**Product**
A wooden toy car kit driven by a solar panel, with no battery on board.

**Who needs it and why**
- Science teachers want a lesson in which pupils build a car and see sunlight turn into motion.
- The car should start when the sun reaches it and stop in shade.

**Goals**
- Power: 3 V and 0.27 W in full sun.
- Speed: about 1 m/s on a smooth, level floor in full sun.
- It should still start in half sun.
- It passes over objects 5 mm high lying between its wheels.

**Size and mass**
- At most 120 mm long, 90 mm wide and 65 mm high, everything included.
- At most 100 g, built.

**Loads and abuse**
- A child's hand leans on the middle of the top with 50 N.
- Someone will connect the motor to a 3 V battery and hold the wheels. Nothing in the drive may slip or break.

**Environment**
- Dry classrooms and playgrounds. Not for rain.

**Building it**
- Pupils build it by hand with a small screwdriver and no liquid glue. A teacher may solder.
- Nothing may need measuring or adjusting to make the drive run.
- Worn or wrongly fitted parts can be reached again.

**Volume and cost**
- 20,000 kits a year.
- A cheap product. Cost decides between otherwise equal solutions.

**Maker**
- We make school science kits.
- We don't buy moulding tools for any part more than 50 mm across.
- Pupils do the final assembly, so we pay for no assembly labour.
- Wooden sheet arrives up to 0.2 mm thicker or thinner than ordered.

---

**What 0.27 W has to do**

At 3 V the panel gives 0.27 / 3 = 90 mA. A small solar motor idles on 22 mA and gives an estimated 0.5 mN m on the full 90 mA. In half sun, 45 mA leaves (45 − 22) / (90 − 22) × 0.5 = 0.17 mN m. Friction therefore decides most of this car.

The two abuse cases are 50 N on the deck and a stalled motor on a battery, which I take as 13 mN m at the driven axle.

**Decisions**

1. **One spur stage, 5.6 to 1.**
   - Direct drive loses. About 60 g rides on the axles, so friction on a 2 mm axle is 0.6 N × 0.3 × 1 mm = 0.18 mN m, more than the motor gives in half sun.
   - A rubber band pulled to 1 N loads the axle with both its runs, which would add about 0.6 mN m there alone.
   - Gears of 10 and 56 teeth, at 85% efficiency, give 0.17 × 5.6 × 0.85 = 0.8 mN m in half sun and 2.4 mN m in full sun.
   - A 40-tooth gear at module 0.5 would put the centres 12.5 mm apart. The motor's 12.2 mm radius plus the axle's 1 mm needs 13.2 mm. With 56 teeth the centres are 16.5 mm, which leaves 3.3 mm.

2. **Wheels of 44 mm.**
   - The motor runs at about 2,800 rpm, so the axle turns at 500 rpm. For 1 m/s the wheel must be at least 38 mm across; 44 mm gives 1.15 m/s.
   - The gear reaches 14.3 mm below the axle, so it clears the floor by 22 − 14.3 = 7.7 mm.
   - The wheel stays inside the 50 mm tool limit, and a 50 mm wheelbase leaves 6 mm between tyres.

3. **A flat panel on top.**
   - Six cells of 42 × 7.3 mm cover 18.4 cm², which needs about 15% efficiency for 0.27 W. A bought 55 × 55 mm panel holds them.
   - Tilted by 30 degrees, it would rise 27.5 mm and break the 65 mm height limit. Flat, the car is 57.2 mm high and can drive in any direction.

4. **Two upright keels under a deck, all of 3 mm plywood.**
   - A moulded chassis would exceed the tool limit.
   - Keels near the wheels would spare the axles much bending, but the rear axle would then need its own collars and every cross member would grow. I set the keels 10 mm apart, so the gear's hub fills the gap and holds the rear axle sideways.
   - The price is a long axle overhang, which the check takes up.

5. **Plates that lock each other.**
   - The cross piece passes through a slot in each keel, and its 10 mm wide tongues set the gap.
   - The keels' raised tops stand in the deck's window, which stops them spreading. The window is 16.4 mm wide, so it takes two keels of 3.2 mm sheet.
   - Two screws through deck and cross piece lock all four plates. A nylon spacer holds the tails apart.
   - The slot's height follows each batch of sheet.

6. **Gear centres fixed by the cutter.**
   - The motor's 6 mm boss sits in a 6.1 mm hole, cut in the same pass as the 2.2 mm axle holes. The screws only clamp.
   - Play shifts the centres by 0.05 + 0.10 = 0.15 mm each way. The teeth are laid out to run free over an estimated 0.24 mm each way.
   - The motor screws lie square to the line of centres. Their 6 mm flanges then pass the gear's tips by 1.3 mm; in line with the centres, one screw head would foul the gear's web.

7. **Axles running in bare wood.** Bushes would add parts to save little of a friction that is only a quarter of the half-sun torque. The front axle has two soft collars outside the keels.

8. **One press fit for wheels, gear and pinion.**
   - A 2.05 mm bore guides the 2 mm shaft in, then three crush ribs grip it by 0.08 mm. I estimate 20 to 40 N to seat a piece.
   - The same friction acts at 1 mm radius, so the fit slips at 20 to 40 mN m, against 13 at the stalled axle. The pinion sees only 13 / (5.6 × 0.85) = 2.7 mN m, so even 10 N of grip would do.

**Making the pieces**

- **Deck, keels, cross piece:** laser cut plywood. No tool, and the holes that matter share one pass. The cross piece's pilot holes are drilled.
- **Wheels:** moulded polypropylene, parted along the tread, with draft both ways.
- **Gear and pinion:** moulded acetal and nylon. All the teeth of each lie in one mould half. The gear's gate sits in a pocket of the hub's end, below the face that rubs on the keel.
- **Spacer and collars:** moulded nylon, which holds a screw thread, and soft polyethylene, which grips a smooth axle.
- **Axles:** hard-drawn spring steel wire, cut, chamfered, tumbled and nickel plated, then baked so that the plating doesn't leave it brittle.
- **Panel pads:** 1 mm double-sided foam tape, die cut.
- **Bought:** motor with leads, panel, six washer-head screws.

**Wiring**

The circuit is one loop of panel and motor. The panel limits its own current, so there is no fuse. Nothing stores charge, so shade stops the car. The leads drop through the deck's rear opening, loop behind the keels' tails and return to the motor.

**Assembly**

1. Seat the motor on one keel and tighten its screws. Then press on the pinion: at 6.4 mm across it can't pass the boss hole.
2. Screw the spacer to that keel and push the cross piece through up to its tongues.
3. Push the gear to the middle of an axle and pass the axle through the keel into mesh.
4. Add the second keel and screw it to the spacer.
5. Fit the front axle and its collars, the second collar against a slip of 0.5 mm card, then draw the card out.
6. Press each wheel on against the table top, flush with the axle end.
7. Lower the deck and drive its two screws.
8. Stick on the pads and solder the leads. If the wheels turn backward in the sun, swap the leads. Then set the panel down.

For service, the deck screws stay clear of the panel. The motor screws are reached through 3.2 mm holes in the other keel, once the rear wheel on that side is pulled off.

**Check against the brief**

- **Size:** met. About 103 mm long including the lead loop, 80 wide, 57.2 high, within 120 × 90 × 65.
- **Mass:** met. I budget 70 g; motor 22, panel 12, wood 23, wheels 12, axles 4 and small parts 5 add up to nearer 78 g, of 100 allowed.
- **Power:** met by the panel's rating.
- **Speed:** 1.15 m/s by calculation; to be tested.
- **Half-sun start:** 0.8 mN m against about 0.2 of axle friction, plus rolling drag; to be tested.
- **Grip:** full-sun pull is 2.4 / 22 = 0.11 N. The driven wheels carry about two thirds of the car's weight, so at 0.3 friction they grip with about 0.15 N, but they may spin on a polished floor. The brief's speed is for a smooth one, so this stays open: if they spin, the rear wheels need rubber rings, which the model lacks.
- **5 mm objects:** met, with 7.7 mm. The gear hangs below the keels and can pick up carpet fibres; if a trial in a classroom shows this, it needs a guard.
- **50 N on the middle, deck and panel:** to be tested. The deck's 12.5 mm bridge between window and opening sees 50 × 10 / 4 = 125 N mm, or 6.7 MPa, which plywood carries. The panel lies on top there, and its cells may crack under a hand, as it spans 23 mm between its pads. Their stress must be worked out; if it is too high, the deck needs a bar across the opening, with a third pad.
- **50 N on the middle, axle:** met by calculation; to be tested. The rear axle takes 30 N. At the keel's face that is 15 N × 28.5 mm / 0.785 mm³ = 545 MPa, close to the yield of C45 wire. The same hand directly over the rear axle gives about 910 MPa and would probably leave such wire bent. Nor is that a rare case: the hand meets the panel, whose middle is only 5 mm ahead of this axle, and there it is 22.5 N × 28.5 mm / 0.785 mm³ = 817 MPa. That is the price of low friction and the narrow frame. Both axles are therefore hard-drawn spring steel wire, which at the same 2 mm yields well above 1,000 MPa. Before release a car must stand 50 N on the panel's middle without a bent axle.
- **Stalled motor:** the fits hold by estimate when new, at 20 mN m or more against 13. Plastic hubs relax and bores vary, so lasting grip isn't shown. It must be worked out for the loosest bore; if it falls below 13, the ribs must be longer. Tooth load is 13 / 14 = 0.93 N, about 5 MPa at the pinion's root. To be tested.
- **Dry use:** met. Bare wood and an open drive suit nothing wetter.
- **Hand assembly, no adjustment of the drive:** met on paper, with two solder joints for the teacher; to be tried with pupils.
- **Access for repair:** met, but slow for the drive. The deck lifts after two screws, and the wheels pull off by hand. To change motor, pinion or gear, one keel must come off too. How well the crush ribs grip a second time is to be tested.
- **Tool limit:** met. The largest moulding is 44 mm.
- **Sheet 0.2 mm thicker or thinner:** to be tested at the thick end. The slots are cut to each batch, but keels of 3.2 mm fill the 16.4 mm window with no play, so a window cut slightly too narrow jams them. The window must be widened by the cutter's tolerance.
- **Cost:** not costed, so a cheap kit isn't shown. Parts, tools and laser time must be priced for 20,000 kits a year.

design.py (build123d, millimetres) builds the pieces and their assembly, and ends with product, the parts list, where each made piece names the folder of its shop programs. Its other words: bodies: what moves as one, the first standing still; joins: how the copies of a body hold; joints: a tree, each at 0 in the pose drawn; couples: gears, screws, belts and cables; rolls: how it runs on the floor; cables: drawn only; order: each copy with the way it comes from, and how far; show: about six seconds of the product at work; along: threaded on before the wire is fixed; yearly: how many are made in a year; spec: the ratings, loads, sizes and flows of such a product; drives: what moves each axis.

FILE: design.py
"""Plywood solar car kit: a solar panel drives the rear axle through a small motor and one spur stage."""
import math

from build123d import *


# Layout: x across the car, the front toward -y, the middle of the deck over the origin
PLY = 3
PLY_SPREAD = 0.2  # by which a batch of sheet may be thicker or thinner
KEEL_GAP = 10
WHEEL_D = 44
WHEELBASE = 50
FRONT_Y = -30
REAR_Y = FRONT_Y + WHEELBASE
AXLE_Z = WHEEL_D / 2
DECK_Z = 50.5  # underside of the deck
DECK_TOP = DECK_Z + PLY
KEEL_IN = KEEL_GAP / 2
KEEL_OUT = KEEL_IN + PLY
SIDE_PLAY = 0.5  # of each axle
LEAD_IN = 0.3  # at bores and shaft ends
CUT_PLAY = 0.3  # in the slots' length
DRAFT = 1  # of the mouldings

# Deck
DECK_L = 90
DECK_W = 75
CORNER_R = 3
WINDOW_W = 2 * (KEEL_OUT + PLY_SPREAD)  # takes keels of the thickest sheet
WINDOW_FRONT = -39
WINDOW_REAR = -4  # under the panel
OPENING_W = 62
OPENING_L = 20
OPENING_Y = 18.5
DECK_SCREW_PITCH = 41
DECK_SCREW_HOLE = 2.7

# Cross piece
CROSS_Y = -22
CROSS_W = 70
CROSS_L = 18
TONGUE_L = 26  # over both tongues
TONGUE_R = 1.5
CROSS_HOLE_L = 9
DECK_SCREW_PILOT = 1.7

# Keel: places along y, heights above the floor
KEEL_BOTTOM = 15
NOSE_Y = -45
NOSE_LOW = 17.5
NOSE_HIGH = 39
NOSE_ANGLE = 53
CHIN_Y = -40
ARCH_FRONT = -24.5
ARCH_REAR = -4
ARCH_Z = 26.5
STEP_Y = WINDOW_REAR - 2 * CUT_PLAY  # the raised top ends clear of the window's end
TAIL_Y = 48.5
TAIL_CHAMFER = 8
TAIL_HIGH = 40.5
TAIL_ANGLE = 35
KEEL_R = 5
SLOT_H = PLY  # snug: set to each batch's measured thickness, which moves the slot's lower edge and nothing else
AXLE_HOLE = 2.2  # the axles run straight in the wood
MOTOR_BOSS_HOLE = 6.1  # centres the motor by its boss, and so fixes the gears' centres
MOTOR_SCREW_HOLE = 3.2  # the screws only clamp; in the other keel it passes a 3 mm driver

# Axle and what is pressed on it
AXLE_D = 2
AXLE_L = 80
COLLAR_D = 5
COLLAR_L = 4
COLLAR_BORE = 1.92  # soft, and 0.08 tight on the axle

# Bores of wheels, gear and pinion: the 2 mm shaft slides in until it meets the crush ribs, and a push of 20 to 40 N seats it
GUIDE_BORE = 2.05
RIB_BORE = 1.92  # inside the ribs' crests: 0.08 tight
RIBS = 3
RIB_W = 0.35
RIB_RAMP = 0.5
WHEEL_RIB_L = 5
GEAR_RIB_L = 3
PINION_RIB_L = 2.5

# Wheel
RIM_W = 4.5
RIM_DEPTH = 4.2
WHEEL_R = 0.4  # on its edges and in its corners
SEAM_W = 0.2  # across the crest of the mould's seam round the tread
SEAM_H = 0.1
SPOKES = 6
SPOKE_T = 2.8
SPOKE_ROOT = 3.6  # widths at the hub, half way and at the rim
SPOKE_MID = 4
SPOKE_TIP = 5.2
SPOKE_PHASE = 8
HUB_D = 5.5
HUB_L = 7

# Spur stage
MODULE = 0.5
PRESSURE_ANGLE = 20
PINION_TEETH = 10
GEAR_TEETH = 56
SHIFT = 0.4  # plus on the pinion, minus on the gear
GEAR_THINNING = 0.2  # the backlash
DEDENDUM = 1.5  # in modules
TOOTH_APEX = 1  # under the involute the flanks run to a point at this radius, which clears the gear's tips
ROOT_R = 0.15
# The teeth run free, with a contact ratio of 1 or more, from 0.24 under these centres to 0.24 over; the play of boss and axle takes 0.15 each way.
CENTRES = MODULE * (PINION_TEETH + GEAR_TEETH) / 2
RATIO = GEAR_TEETH / PINION_TEETH
GEAR_FACE = 3
GEAR_WEB = 1.5
GEAR_WEB_R = 0.5
GEAR_RIM_D = 23.5  # inside the rim
GEAR_HUB_D = 5
GEAR_HUB_L = KEEL_GAP - SIDE_PLAY  # it spans the keels' gap, and so holds the rear axle sideways
GEAR_HUB_PROUD = 0.75  # toward the motor's keel
GATE_POCKET_D = 3.6  # in that end of the hub: it holds the gate, and the ring round it runs on the keel
GATE_POCKET_ANGLE = 118  # the point of the drill that takes the gate off
PINION_FACE = 5.5
PINION_HUB_D = 3.8
PINION_HUB_L = 2
PINION_GRIP = 6.5  # depth of the shaft's seat
PINION_CORE = 1.3

# Motor, size 300: boss 6, two M2 threads 17 apart, shaft 2; behind the far keel
MOTOR_D = 24.4
MOTOR_L = 12.3
MOTOR_BOSS_D = 6
MOTOR_BOSS_H = 1.2
MOTOR_SHAFT_D = 2
MOTOR_SHAFT_L = 8  # from the face
MOTOR_THREAD = 2
MOTOR_SCREW_PITCH = 17
MOTOR_THREAD_DEPTH = 3
MOTOR_WALL = 0.5
MOTOR_EDGE_R = 0.9
MOTOR_DIMPLE_D = 1.6
OUTLET_W = 4  # where the leads leave the can
OUTLET_H = 2.4
OUTLET_PROUD = 1
MOTOR_ANGLE = 52  # of the line from the rear axle to the motor, above level
MOTOR_Y = REAR_Y - CENTRES * math.cos(math.radians(MOTOR_ANGLE))
MOTOR_Z = AXLE_Z + CENTRES * math.sin(math.radians(MOTOR_ANGLE))
MOTOR_TURN = 90 - MOTOR_ANGLE  # its screws lie square to that line

# Spacer between the keels' tails
SPACER_Y = 43
SPACER_Z = 39
SPACER_SCREW_HOLE = 2.3
SPACER_D = 6
SPACER_PILOT = 1.6

# Solar panel and its pads
PANEL = 55
PANEL_T = 2.7
PANEL_Y = 15
BOARD_T = 1.2
RESIN_RUN = 3  # over which the resin runs out to the board's edge
CELLS = 6
CELL_L = 42
CELL_W = 7.3
CELL_PITCH = 7.9
CELL_T = 0.3
RIBBON_X = 20
RIBBON_W = 1.5
RIBBON_L = 50  # between the solder spots at its ends
FINGERS = 3  # collector lines on each cell
FINGER_W = 0.12
FINGER_PITCH = 2.6
FOIL_T = 0.1
TERMINAL_D = 4
TERMINAL_PITCH = 36
TERMINAL_Y = OPENING_Y - PANEL_Y  # over the deck's opening
PAD_L = 45
PAD_W = 10
PAD_T = 1
PAD_R = 1
PAD_PITCH = 33  # one each side of the opening
PANEL_Z = DECK_TOP + PAD_T
LEAD_D = 1
LEAD_PITCH = 1.4  # at the motor

# Washer-head screws: thread, length, head diameter, head height, flange diameter, flange thickness
DECK_SCREW = (2.3, 8, 4.8, 2.1, 7.2, 0.6)  # its thread runs right through the cross piece
SPACER_SCREW = (2, 7, 3.8, 1.8, 5, 0.5)
MOTOR_SCREW = (2, 5, 3.8, 1.8, 6, 0.5)

UP = (Align.CENTER, Align.CENTER, Align.MIN)
DOWN = (Align.CENTER, Align.CENTER, Align.MAX)


def lean(height):
    """What a moulded wall of this height gives way by its draft."""
    return height * math.tan(math.radians(DRAFT))


def near(vertices, *points):
    """The vertex at each of the points."""
    return [vertices.sort_by_distance((*point, 0))[0] for point in points]


def make_deck():
    with BuildPart() as deck:
        with BuildSketch():
            RectangleRounded(DECK_W, DECK_L, CORNER_R)
            with Locations((0, (WINDOW_FRONT + WINDOW_REAR) / 2)):  # window, which keeps the keels' tops from spreading
                Rectangle(WINDOW_W, WINDOW_REAR - WINDOW_FRONT, mode=Mode.SUBTRACT)
            with Locations((0, OPENING_Y)):  # opening for the solder joints and leads
                RectangleRounded(OPENING_W, OPENING_L, CORNER_R, mode=Mode.SUBTRACT)
        extrude(amount=PLY)
        with Locations((0, CROSS_Y, PLY)), GridLocations(DECK_SCREW_PITCH, 0, 2, 1):
            Hole(DECK_SCREW_HOLE / 2)
    return deck.part


def make_keel():
    """Lies flat: its x is the car's y, its y the height above the floor."""
    brow = (NOSE_Y + (DECK_TOP - NOSE_HIGH) / math.tan(math.radians(NOSE_ANGLE)), DECK_TOP)
    rump = (TAIL_Y - (DECK_Z - TAIL_HIGH) / math.tan(math.radians(TAIL_ANGLE)), DECK_Z)
    nose, chin, tail = (NOSE_Y, NOSE_HIGH), (CHIN_Y, KEEL_BOTTOM), (TAIL_Y, TAIL_HIGH)
    heel = (ARCH_FRONT, KEEL_BOTTOM)
    arch = [(ARCH_FRONT, ARCH_Z), (ARCH_REAR, ARCH_Z), (ARCH_REAR + ARCH_Z - KEEL_BOTTOM, KEEL_BOTTOM)]
    with BuildPart() as keel:
        with BuildSketch() as outline:
            Polygon((NOSE_Y, NOSE_LOW), chin, heel, *arch,
                    (TAIL_Y - TAIL_CHAMFER, KEEL_BOTTOM), (TAIL_Y, KEEL_BOTTOM + TAIL_CHAMFER), tail, rump,
                    (STEP_Y, DECK_Z), (STEP_Y, DECK_TOP), brow, nose, align=None)
            fillet(near(outline.vertices(), brow, nose, chin, tail, *arch), KEEL_R)
            fillet(near(outline.vertices(), heel), CORNER_R)
            with Locations((CROSS_Y, DECK_Z - SLOT_H / 2)):  # slot for the cross piece
                Rectangle(CROSS_L + CUT_PLAY, SLOT_H, mode=Mode.SUBTRACT)
        extrude(amount=PLY)
        with Locations((FRONT_Y, AXLE_Z, PLY), (REAR_Y, AXLE_Z, PLY)):
            Hole(AXLE_HOLE / 2)
        with Locations((SPACER_Y, SPACER_Z, PLY)):
            Hole(SPACER_SCREW_HOLE / 2)
        with Locations((MOTOR_Y, MOTOR_Z, PLY)):  # seat for a size 300 motor
            Hole(MOTOR_BOSS_HOLE / 2)
            with PolarLocations(MOTOR_SCREW_PITCH / 2, 2, MOTOR_TURN):
                Hole(MOTOR_SCREW_HOLE / 2)
    return keel.part


def make_cross_piece():
    with BuildPart() as cross:
        with BuildSketch():
            RectangleRounded(CROSS_W, CROSS_L, CORNER_R)
            RectangleRounded(KEEL_GAP, TONGUE_L, TONGUE_R)  # tongues, which set the keels' gap
            Rectangle(KEEL_GAP, CROSS_HOLE_L, mode=Mode.SUBTRACT)
        extrude(amount=PLY)
        with Locations((0, 0, PLY)), GridLocations(DECK_SCREW_PITCH, 0, 2, 1):
            Hole(DECK_SCREW_PILOT / 2)
    return cross.part


def bore_section(d, start, end, both=False):
    """Half section of a bore along z, to be revolved, with a lead-in at its start or at both ends."""
    mouth = [(d / 2, end - LEAD_IN), (d / 2 + LEAD_IN, end)] if both else [(d / 2, end)]
    with BuildSketch(Plane.XZ, mode=Mode.PRIVATE) as section:
        Polygon((0, start), (d / 2 + LEAD_IN, start), (d / 2, start + LEAD_IN), *mouth, (0, end), align=None)
    return section.sketch


def ribbed_bore(start, end, rib_length):
    """The room in a hub along z: the shaft enters at its start, and meets the ribs toward its end."""
    with BuildPart(mode=Mode.PRIVATE) as bore:
        revolve(bore_section(GUIDE_BORE, start, end), Axis.Z)
        with Locations((0, 0, end - rib_length)):
            with PolarLocations(GUIDE_BORE / 2, RIBS):  # ribs
                Box(RIB_W, RIB_W, rib_length, align=UP, mode=Mode.SUBTRACT)
            Cylinder(RIB_BORE / 2, rib_length, align=UP)  # their crests
            Cone(GUIDE_BORE / 2, RIB_BORE / 2, RIB_RAMP, align=UP)  # their lead-in
    return bore.part


def make_wheel():
    """The mould parts at z = 0, along the middle of the tread; the axle enters from below and ends flush with the hub."""
    outer, inner, half = WHEEL_D / 2 - SEAM_H, WHEEL_D / 2 - RIM_DEPTH, RIM_W / 2
    start, end = HUB_D / 4, inner + RIM_DEPTH / 8  # a spoke runs from inside the hub into the rim

    def spoke_roots(edges, radius):
        return [e for e in edges if all(abs(math.hypot((e @ t).X, (e @ t).Y) - radius) < 0.1 for t in (0, 0.5, 1)) and 0.1 < (e @ 0.5).Z < SPOKE_T / 2 + 0.1]

    with BuildSketch() as spoke:
        with BuildLine():
            left, right = (ThreePointArc((start, s * SPOKE_ROOT / 2), ((start + end) / 2, s * SPOKE_MID / 2), (end, s * SPOKE_TIP / 2)) for s in (1, -1))
            Line(left @ 0, right @ 0)
            Line(left @ 1, right @ 1)
        make_face()
    with BuildPart() as wheel:
        with BuildSketch(Plane.XZ) as section:
            Polygon((inner, 0), (outer, 0), (outer - lean(half), half), (inner + lean(half), half), align=None)  # rim
            fillet(section.vertices().group_by(Axis.Y)[-1], WHEEL_R)
            Polygon((outer - SEAM_H, 0), (WHEEL_D / 2, 0), (WHEEL_D / 2, SEAM_W / 2), (outer - SEAM_H, SEAM_W / 2 + 3 * SEAM_H), align=None)  # seam
            Polygon((0, 0), (HUB_D / 2, 0), (HUB_D / 2 - lean(HUB_L / 2), HUB_L / 2), (0, HUB_L / 2), align=None)  # hub
        revolve(axis=Axis.Z)
        with BuildSketch() as star:
            with PolarLocations(0, SPOKES, 180 / SPOKES):
                add(spoke.sketch)
            fillet([v for v in star.vertices() if HUB_D / 2 < math.hypot(v.X, v.Y) < HUB_D], WHEEL_R)
        extrude(amount=SPOKE_T / 2, taper=DRAFT)
        for radius in (inner, HUB_D / 2):
            fillet(spoke_roots(wheel.edges(), radius), WHEEL_R)
        fillet(wheel.edges().group_by(Axis.Z)[-1], WHEEL_R)
        mirror(about=Plane.XY)
        add(ribbed_bore(-HUB_L / 2, HUB_L / 2, WHEEL_RIB_L), mode=Mode.SUBTRACT)
    return wheel.part


def make_axle():
    """Smooth, hard-drawn spring wire: a hand over the rear axle would bend a softer one."""
    with BuildPart() as axle:
        Cylinder(AXLE_D / 2, AXLE_L)
        chamfer(axle.edges().filter_by(GeomType.CIRCLE), LEAD_IN)
    return axle.part


def sleeve(d, length, bore):
    """A moulded sleeve on z = 0, drafted toward its top."""
    with BuildPart(mode=Mode.PRIVATE) as part:
        Cone(d / 2, d / 2 - lean(length), length, align=UP)
        revolve(bore_section(bore, 0, length, both=True), Axis.Z, mode=Mode.SUBTRACT)
    return part.part


def make_collar():
    return sleeve(COLLAR_D, COLLAR_L, COLLAR_BORE)


def make_spacer():
    return sleeve(SPACER_D, KEEL_GAP, SPACER_PILOT)


def gear_outline(teeth, shift, thinning=0):
    """Involute teeth, the first of them on +x."""
    alpha = math.radians(PRESSURE_ANGLE)
    pitch = MODULE * teeth / 2
    base, tip, root = pitch * math.cos(alpha), pitch + MODULE * (1 + shift), pitch - MODULE * (DEDENDUM - shift)
    thickness = MODULE * (math.pi / 2 + 2 * shift * math.tan(alpha)) - thinning

    def flank(r, side):
        angle = math.acos(min(base / r, 1))
        half = thickness / (2 * pitch) + math.tan(alpha) - alpha - (math.tan(angle) - angle)
        return r * math.cos(half), side * r * math.sin(half)

    foot = max(base, root + 2 * ROOT_R)
    radii = [foot + (tip - foot) * (k / 5) ** 1.5 for k in range(6)]
    with BuildSketch(mode=Mode.PRIVATE) as tooth:
        with BuildLine():
            left, right = (Spline([flank(r, side) for r in radii]) for side in (1, -1))
            ThreePointArc(left @ 1, (tip, 0), right @ 1)
            Polyline(left @ 0, (TOOTH_APEX, 0), right @ 0)
        make_face()
    with BuildSketch(mode=Mode.PRIVATE) as outline:
        Circle(root)
        with PolarLocations(0, teeth):
            add(tooth.sketch)
        fillet([v for v in outline.vertices() if abs(math.hypot(v.X, v.Y) - root) < 1e-4], ROOT_R)
    return outline.sketch


def gate_pocket_depth(d):
    """How far the conical pocket lies below the hub's end at this diameter."""
    return (GATE_POCKET_D - d) / 2 / math.tan(math.radians(GATE_POCKET_ANGLE / 2))


def make_gear():
    """The teeth stand on z = 0; the hub's long end, below them, takes the axle first, and the ribs lie inside the teeth."""
    recess = (GEAR_FACE - GEAR_WEB) / 2
    high = GEAR_FACE + GEAR_HUB_PROUD
    low = high - GEAR_HUB_L
    hub, rim, pocket = GEAR_HUB_D / 2, GEAR_RIM_D / 2, GATE_POCKET_D / 2
    with BuildPart() as gear:
        extrude(gear_outline(GEAR_TEETH, -SHIFT, GEAR_THINNING), GEAR_FACE)
        with Locations((0, 0, low)):
            Cylinder(hub, GEAR_HUB_L, align=UP)
        with BuildSketch(Plane.XZ) as coring:  # on both sides, to an even web
            for floor, top in ((recess, low), (recess + GEAR_WEB, high)):
                give = lean(abs(top - floor))
                corners = [(hub, floor), (rim, floor), (rim + give, top), (hub - give, top)]
                Polygon(*(corners if top > floor else reversed(corners)), align=None)
            fillet(coring.vertices().filter_by_position(Axis.Y, 0, GEAR_FACE), GEAR_WEB_R)
        revolve(axis=Axis.Z, mode=Mode.SUBTRACT)
        add(ribbed_bore(low, high, GEAR_RIB_L + gate_pocket_depth(RIB_BORE)), mode=Mode.SUBTRACT)
        with Locations((0, 0, high)):  # pocket for the gate
            Cone(0, pocket, gate_pocket_depth(0), align=DOWN, mode=Mode.SUBTRACT)
    return gear.part


def make_pinion():
    """The teeth stand on z = 0, the hub points to the motor."""
    shoulder = PINION_GRIP - PINION_HUB_L
    with BuildPart() as pinion:
        extrude(gear_outline(PINION_TEETH, SHIFT), PINION_FACE)
        Cone(PINION_HUB_D / 2 - lean(PINION_HUB_L), PINION_HUB_D / 2, PINION_HUB_L, align=DOWN)
        add(ribbed_bore(-PINION_HUB_L, shoulder, PINION_RIB_L), mode=Mode.SUBTRACT)  # the shaft is pressed in as far as the shoulder
        Cylinder(PINION_CORE / 2, PINION_FACE, align=UP, mode=Mode.SUBTRACT)
    return pinion.part


def make_panel_pad():
    with BuildPart() as pad:
        with BuildSketch():
            RectangleRounded(PAD_L, PAD_W, PAD_R)
        extrude(amount=PAD_T)
    return pad.part


def make_motor():
    """The face lies on z = 0, the can below it."""
    with BuildPart() as motor:
        Cylinder(MOTOR_D / 2, MOTOR_L, align=DOWN)
        fillet(motor.edges().group_by(Axis.Z)[-1], MOTOR_EDGE_R)
        with Locations((0, 0, -MOTOR_L)):  # the end plate sits just inside the can's rim
            Cylinder(MOTOR_D / 2 - MOTOR_WALL, MOTOR_WALL, align=UP, mode=Mode.SUBTRACT)
            Cylinder(MOTOR_BOSS_D / 2, MOTOR_BOSS_H)  # rear bush
            with PolarLocations(MOTOR_D / 2, 1, MOTOR_TURN):  # lead outlet
                Box(2 * OUTLET_PROUD, OUTLET_W, OUTLET_H, align=UP)
            with PolarLocations(MOTOR_SCREW_PITCH / 2, 2, 90 + MOTOR_TURN):  # locating dimples in the end plate
                Cylinder(MOTOR_DIMPLE_D / 2, 2 * MOTOR_WALL, align=UP, mode=Mode.SUBTRACT)
        Cylinder(MOTOR_BOSS_D / 2, MOTOR_BOSS_H, align=UP)  # front bush
        Cylinder(MOTOR_SHAFT_D / 2 + 0.02, MOTOR_L, mode=Mode.SUBTRACT)
        with GridLocations(MOTOR_SCREW_PITCH, 0, 2, 1):
            Cylinder(MOTOR_THREAD / 2, MOTOR_THREAD_DEPTH, align=DOWN, mode=Mode.SUBTRACT)
    return motor.part


def make_motor_shaft():
    inside = MOTOR_L / 2 - 0.1
    with BuildPart() as shaft:
        with Locations((0, 0, -inside)):
            Cylinder(MOTOR_SHAFT_D / 2, inside + MOTOR_SHAFT_L, align=UP)
        chamfer(shaft.edges().group_by(Axis.Z)[-1], 0.2)
    return shaft.part


def cell_outlines():
    with BuildSketch(Plane.XY.offset(PANEL_T), mode=Mode.PRIVATE) as cells:
        with GridLocations(0, CELL_PITCH, 1, CELLS):
            Rectangle(CELL_L, CELL_W)
    return cells.sketch


def panel_body():
    """The board, and the resin on it, which runs out to all four edges."""
    half = PANEL / 2
    with BuildPart(mode=Mode.PRIVATE) as body:
        for plane, mode in ((Plane.XZ, Mode.ADD), (Plane.YZ, Mode.INTERSECT)):
            with BuildSketch(plane):
                with BuildLine():
                    Polyline((-half, BOARD_T), (-half, 0), (half, 0), (half, BOARD_T))
                    Line((RESIN_RUN - half, PANEL_T), (half - RESIN_RUN, PANEL_T))
                    for s in (-1, 1):
                        TangentArc((s * (half - RESIN_RUN), PANEL_T), (s * half, BOARD_T), tangent=(s, 0))
                make_face()
            extrude(amount=PANEL, both=True, mode=mode)
    return body.part


def make_panel_conductors():
    """The ribbon, the cells' collector lines, and two solder pads on the back."""
    with BuildPart(mode=Mode.PRIVATE) as conductors:
        with BuildSketch(Plane.XY.offset(PANEL_T)):
            with Locations((RIBBON_X, 0)):
                with GridLocations(0, CELL_PITCH, 1, CELLS):  # it dives under the next cell at each gap
                    Rectangle(RIBBON_W, CELL_W)
            with GridLocations(0, CELL_PITCH, 1, CELLS), GridLocations(0, FINGER_PITCH, 1, FINGERS):
                Rectangle(2 * RIBBON_X, FINGER_W)
        extrude(amount=-FOIL_T)
        with Locations((RIBBON_X, 0, PANEL_T)), GridLocations(0, RIBBON_L, 1, 2):  # solder spots
            Cylinder(RIBBON_W / 3, CELL_T, align=DOWN)
        add(panel_body(), mode=Mode.INTERSECT)
        with Locations((0, TERMINAL_Y)), GridLocations(TERMINAL_PITCH, 0, 2, 1):
            Cylinder(TERMINAL_D / 2, FOIL_T, align=UP)
    return conductors.part


def make_panel_cells():
    conductors = make_panel_conductors()
    with BuildPart() as cells:
        extrude(cell_outlines(), -CELL_T)
        add(conductors, mode=Mode.SUBTRACT)
    return cells.part


def make_solar_panel():
    conductors = make_panel_conductors()
    with BuildPart() as panel:
        add(panel_body())
        extrude(cell_outlines(), -CELL_T, mode=Mode.SUBTRACT)
        add(conductors, mode=Mode.SUBTRACT)
    return panel.part


def washer_head_screw(d, length, head_d, head_h, flange_d, flange_t):
    """A cross-recessed pan head screw with a fixed flange, which bears on z = 0."""
    with BuildPart() as screw:
        Cylinder(head_d / 2, head_h, align=UP)
        fillet(screw.edges().group_by(Axis.Z)[-1], 0.6 * head_h)
        Cylinder(flange_d / 2, flange_t, align=UP)
        point = 0.12 * d
        with BuildSketch(Plane.XZ):
            Polygon((0, 0), (0, -length), (d / 2 - point, -length), (d / 2, point - length), (d / 2, 0), align=None)
        revolve(axis=Axis.Z)
        for plane in (Plane.XZ, Plane.YZ):
            with BuildSketch(plane):
                Polygon((-0.55 * d, head_h), (-0.15 * d, 0.25 * head_h), (0.15 * d, 0.25 * head_h), (0.55 * d, head_h), align=None)
            extrude(amount=0.12 * d, both=True, mode=Mode.SUBTRACT)
    return screw.part


def make_deck_screw():
    return washer_head_screw(*DECK_SCREW)


def make_spacer_screw():
    return washer_head_screw(*SPACER_SCREW)


def make_motor_screw():
    return washer_head_screw(*MOTOR_SCREW)


def across(x, y, z, way=1, turn=0):
    """A piece whose own z points across the car (way: to +x or -x), its own x turned up from +y."""
    return Location(Plane((x, y, z), (0, math.cos(math.radians(turn)), math.sin(math.radians(turn))), (way, 0, 0)))


WHEEL_X = (AXLE_L - HUB_L) / 2
COLLAR_X = KEEL_OUT + SIDE_PLAY / 2
GEAR_X = GEAR_HUB_L / 2 - GEAR_HUB_PROUD - GEAR_FACE
PINION_X = KEEL_OUT - MOTOR_SHAFT_L + PINION_GRIP - PINION_HUB_L
MOTOR_PLACE = across(KEEL_OUT, MOTOR_Y, MOTOR_Z, -1, MOTOR_TURN)
PANEL_PLACE = Pos(0, PANEL_Y, PANEL_Z)

if __name__ == "__main__":
    keel, wheel, axle, collar, pad = make_keel(), make_wheel(), make_axle(), make_collar(), make_panel_pad()
    deck_screw, spacer_screw, motor_screw = make_deck_screw(), make_spacer_screw(), make_motor_screw()
    assembly = Compound(children=[
        Pos(0, 0, DECK_Z) * make_deck(),  # Deck-1
        across(-KEEL_OUT, 0, 0) * keel,  # Keel-1
        across(KEEL_IN, 0, 0) * keel,  # Keel-2
        Pos(0, CROSS_Y, DECK_Z - PLY) * make_cross_piece(),  # Cross piece-1
        *[Pos(s * DECK_SCREW_PITCH / 2, CROSS_Y, DECK_TOP) * deck_screw for s in (-1, 1)],  # Deck screw
        across(-KEEL_IN, SPACER_Y, SPACER_Z) * make_spacer(),  # Spacer-1
        *[across(s * KEEL_OUT, SPACER_Y, SPACER_Z, s) * spacer_screw for s in (-1, 1)],  # Spacer screw
        MOTOR_PLACE * make_motor(),  # Motor-1
        MOTOR_PLACE * make_motor_shaft(),  # Motor shaft-1
        *[MOTOR_PLACE * Pos(s * MOTOR_SCREW_PITCH / 2, 0, PLY) * motor_screw for s in (-1, 1)],  # Motor screw
        across(PINION_X, MOTOR_Y, MOTOR_Z, -1, -MOTOR_ANGLE) * make_pinion(),  # Pinion-1
        across(GEAR_X, REAR_Y, AXLE_Z, 1, 180 - MOTOR_ANGLE + 180 / GEAR_TEETH) * make_gear(),  # Gear-1
        *[across(0, y, AXLE_Z) * axle for y in (FRONT_Y, REAR_Y)],  # Axle
        *[across(s * COLLAR_X, FRONT_Y, AXLE_Z, s) * collar for s in (-1, 1)],  # Collar
        *[across(s * WHEEL_X, y, AXLE_Z, s, SPOKE_PHASE + 180 / SPOKES) * wheel for y in (FRONT_Y, REAR_Y) for s in (-1, 1)],  # Wheel
        *[Pos(0, OPENING_Y + s * PAD_PITCH / 2, DECK_TOP) * pad for s in (-1, 1)],  # Panel pad
        PANEL_PLACE * make_solar_panel(),  # Solar panel-1
        PANEL_PLACE * make_panel_cells(),  # Panel cells-1
        PANEL_PLACE * make_panel_conductors(),  # Panel conductors-1
    ])

MOTOR = "solar DC motor, 24.4 x 12.3 can with side leads, 3 V 22 mA, 3500 rpm"
SOLAR = "small solar panel 3 V 0.27 W, 55 x 55 x 2.7, epoxy"
WOOD = "#f5ebc4 wood"  # bare basswood plywood
OUTLET_X = KEEL_OUT + MOTOR_L - OUTLET_H / 2
OUTLET_Y = MOTOR_Y + MOTOR_D / 2 + OUTLET_PROUD

product = {
    "name": "Plywood solar car",
    "yearly": 20000,
    "pieces": {
        "Deck": {"folder": "deck", "material": "plywood", "finish": WOOD},
        "Keel": {"folder": "keel", "material": "plywood", "finish": WOOD},
        "Cross piece": {"folder": "cross_piece", "material": "plywood", "finish": WOOD},
        "Wheel": {"folder": "wheel", "material": "PP", "finish": "black plastic"},
        "Axle": {"folder": "axle", "material": "spring steel", "finish": "nickel"},
        "Gear": {"folder": "gear", "material": "acetal (POM)", "finish": "orange plastic"},
        "Pinion": {"folder": "pinion", "material": "PA6", "finish": "orange plastic"},
        "Collar": {"folder": "collar", "material": "LDPE", "finish": "#dcd8d0 plastic"},  # translucent
        "Spacer": {"folder": "spacer", "material": "PA6", "finish": "white plastic"},
        "Panel pad": {"folder": "panel_pad", "material": "foam", "finish": "black foam"},
        "Motor": {"bought": MOTOR, "material": "steel", "finish": "zinc steel", "grams": 21.6,
                  "threads": [{"male": False, "d": MOTOR_THREAD, "pitch": 0.4, "from": [s * MOTOR_SCREW_PITCH / 2, 0, 0], "to": [s * MOTOR_SCREW_PITCH / 2, 0, -MOTOR_THREAD_DEPTH]} for s in (-1, 1)]},
        "Motor shaft": {"bought": MOTOR, "material": "steel", "finish": "steel", "grams": 0.24},
        "Solar panel": {"bought": SOLAR, "material": "fibreglass and epoxy", "finish": "black plastic", "grams": 10.5},
        "Panel cells": {"bought": SOLAR, "material": "silicon", "finish": "#26272e plastic", "grams": 1.3},
        "Panel conductors": {"bought": SOLAR, "material": "tinned copper", "finish": "tinned", "grams": 0.2},
        "Deck screw": {"bought": "washer-head tapping screw 2.3 x 8, cross recess, flat end", "material": "steel", "finish": "nickel", "grams": 0.5,
                       "threads": [{"male": True, "d": DECK_SCREW[0], "pitch": -0.8, "from": [0, 0, 0], "to": [0, 0, -DECK_SCREW[1]]}]},
        "Spacer screw": {"bought": "washer-head screw for plastics 2 x 7, cross recess, flat end", "material": "steel", "finish": "blackened steel", "grams": 0.3,
                         "threads": [{"male": True, "d": SPACER_SCREW[0], "pitch": -0.7, "from": [0, 0, 0], "to": [0, 0, -SPACER_SCREW[1]]}]},
        "Motor screw": {"bought": "washer-head machine screw M2 x 5, cross recess, with locking patch", "material": "steel", "finish": "zinc steel", "grams": 0.3,
                        "threads": [{"male": True, "d": MOTOR_SCREW[0], "pitch": 0.4, "from": [0, 0, 0], "to": [0, 0, -MOTOR_SCREW[1]]}]},
    },
    "bodies": {
        "chassis": ["Deck-1"],
        "front wheels": ["Axle-1", "Collar-1", "Collar-2", "Wheel-1", "Wheel-2"],
        "rear wheels": ["Axle-2", "Gear-1", "Wheel-3", "Wheel-4"],
        "rotor": ["Motor shaft-1", "Pinion-1"],
    },
    "joins": [
        *[["Axle-1", copy, "press"] for copy in ("Collar-1", "Collar-2", "Wheel-1", "Wheel-2")],
        *[["Axle-2", copy, "press"] for copy in ("Gear-1", "Wheel-3", "Wheel-4")],
        ["Motor shaft-1", "Pinion-1", "press"],
        *[[f"Panel pad-{n}", copy, "glue"] for n in (1, 2) for copy in ("Deck-1", "Solar panel-1")],  # double-sided tape
        ["Panel cells-1", "Solar panel-1", "glue"],  # they are cast into the resin
    ],
    "joints": [
        {"name": "rear axle", "type": "hinge", "on": "chassis", "moves": "rear wheels", "at": [0, REAR_Y, AXLE_Z], "axis": [1, 0, 0]},
        {"name": "front axle", "type": "hinge", "on": "chassis", "moves": "front wheels", "at": [0, FRONT_Y, AXLE_Z], "axis": [1, 0, 0]},
        {"name": "motor shaft", "type": "hinge", "on": "chassis", "moves": "rotor", "at": [KEEL_OUT, MOTOR_Y, MOTOR_Z], "axis": [1, 0, 0]},
    ],
    "couples": [{"follows": "motor shaft", "drive": "rear axle", "ratio": -RATIO, "between": ["Pinion-1", "Gear-1"]}],
    # The motor gives 0.3 mN m on 63 mA, and 0.5 up to 2800 rpm on the panel's full 90 mA; the 5.6 to 1 stage passes 85% of it.
    "drives": [{"joint": "rear axle", "by": ["Motor-1", "Motor shaft-1"], "rated": 0.0014, "peak": 0.0024, "speed": 3000, "brake": False}],
    "rolls": {"along": [0, -1, 0], "wheels": [["front axle", "Wheel-1"], ["front axle", "Wheel-2"], ["rear axle", "Wheel-3"], ["rear axle", "Wheel-4"]], "driven_by": "rear axle"},
    # One rail: the solar panel, 3 V and 90 mA in full sun, which limits its own current.
    # One load: the motor, 22 mA idle, wired straight to the panel: plus pad, red lead, motor, black lead, minus pad.
    # The leads come with the motor, which grips them at its outlet, and are soldered to the pads before the panel is stuck down.
    # There is no driver, switch, brake or sensor: shade stops the car.
    "cables": [
        {"d": LEAD_D, "finish": "red plastic", "through": [
            ["chassis", [-TERMINAL_PITCH / 2, OPENING_Y, PANEL_Z - LEAD_D / 2], [0, 1, -0.3]],
            ["chassis", [-17, 28, 48], [0.15, 1, -0.55]],
            ["chassis", [-13, 44, 37], [0.35, 1, -0.45]],
            ["chassis", [-6, 50.3, 34.5], [1, 0.25, -0.15]],
            ["chassis", [7, 50.3, 34.5], [1, -0.25, 0.05]],
            ["chassis", [17, 41, 35.3], [0.3, -1, 0.05]],
            ["chassis", [OUTLET_X, OUTLET_Y, MOTOR_Z + LEAD_PITCH / 2], [0, -1, 0]]]},
        {"d": LEAD_D, "finish": "black plastic", "through": [
            ["chassis", [TERMINAL_PITCH / 2, OPENING_Y, PANEL_Z - LEAD_D / 2], [-1, 0, -0.2]],
            ["chassis", [6, 20, 52.3], [-1, 0.35, -0.15]],
            ["chassis", [0, 28, 48], [-0.1, 1, -0.4]],
            ["chassis", [-2, 44, 43.5], [0, 1, -0.5]],
            ["chassis", [-1, 48, 37], [0.4, 0.25, -1]],
            ["chassis", [7, 50, 32.5], [1, -0.1, -0.1]],
            ["chassis", [17, 40, 33.5], [0.3, -1, 0.05]],
            ["chassis", [OUTLET_X, OUTLET_Y, MOTOR_Z - LEAD_PITCH / 2], [0, -1, 0]]]},
    ],
    "order": [
        {"put": ["Keel-2"]},
        {"put": ["Motor-1", "Motor shaft-1"], "from": [1, 0, 0], "travel": 15},
        {"put": ["Motor screw-1", "Motor screw-2"], "from": [-1, 0, 0], "travel": 10},  # tightened here: the mesh needs no setting
        {"put": ["Pinion-1"], "from": [-1, 0, 0], "travel": 12},
        {"put": ["Spacer-1"], "from": [-1, 0, 0], "travel": 15},
        {"put": ["Spacer screw-2"], "from": [1, 0, 0], "travel": 12},
        {"put": ["Cross piece-1"], "from": [-1, 0, 0], "travel": 45},
        {"group": "driven axle", "steps": [
            {"put": ["Axle-2"]},
            {"put": ["Gear-1"], "from": [1, 0, 0], "travel": 48}]},  # to the middle; a millimetre off only shifts the wheels
        {"put": ["@driven axle"], "from": [-1, 0, 0], "travel": 70},
        {"put": ["Keel-1"], "from": [-1, 0, 0], "travel": 40},
        {"put": ["Spacer screw-1"], "from": [-1, 0, 0], "travel": 12},
        {"put": ["Axle-1"], "from": [1, 0, 0], "travel": 85},
        {"put": ["Collar-1"], "from": [-1, 0, 0], "travel": 35},
        {"put": ["Collar-2"], "from": [1, 0, 0], "travel": 35},  # up to a slip of card as thick as the side play, which is then drawn out
        {"put": ["Wheel-1", "Wheel-3"], "from": [-1, 0, 0], "travel": 12},  # each against the table top, which stops the axle flush
        {"put": ["Wheel-2", "Wheel-4"], "from": [1, 0, 0], "travel": 12},
        {"put": ["Deck-1"], "from": [0, 0, 1], "travel": 10},
        {"put": ["Deck screw-1", "Deck screw-2"], "from": [0, 0, 1], "travel": 10},
        {"put": ["Panel pad-1", "Panel pad-2"], "from": [0, 0, 1], "travel": 10},
        {"put": ["Solar panel-1", "Panel cells-1", "Panel conductors-1"], "from": [0, 0, 1], "travel": 10},
    ],
    "show": [
        {"move": {"rear axle": 120}, "seconds": 1.5},
        {"move": {"rear axle": 840}, "seconds": 3, "steady": True},
        {"move": {"rear axle": 960}, "seconds": 1.5},
    ],
    # It carries no payload. Loads: a child's hand that leans on the deck, and the motor's stall torque on a 3 V battery, through the gears.
    "spec": {"size": [100.5, AXLE_L, 57.2], "grams": 70, "volts": 3, "watts": 0.27,
             "loads": [{"on": "Deck-1", "newtons": 50, "way": [0, 0, -1], "at": [0, 0, DECK_TOP]}, {"joint": "rear axle", "newton_metres": 0.013}]},
}
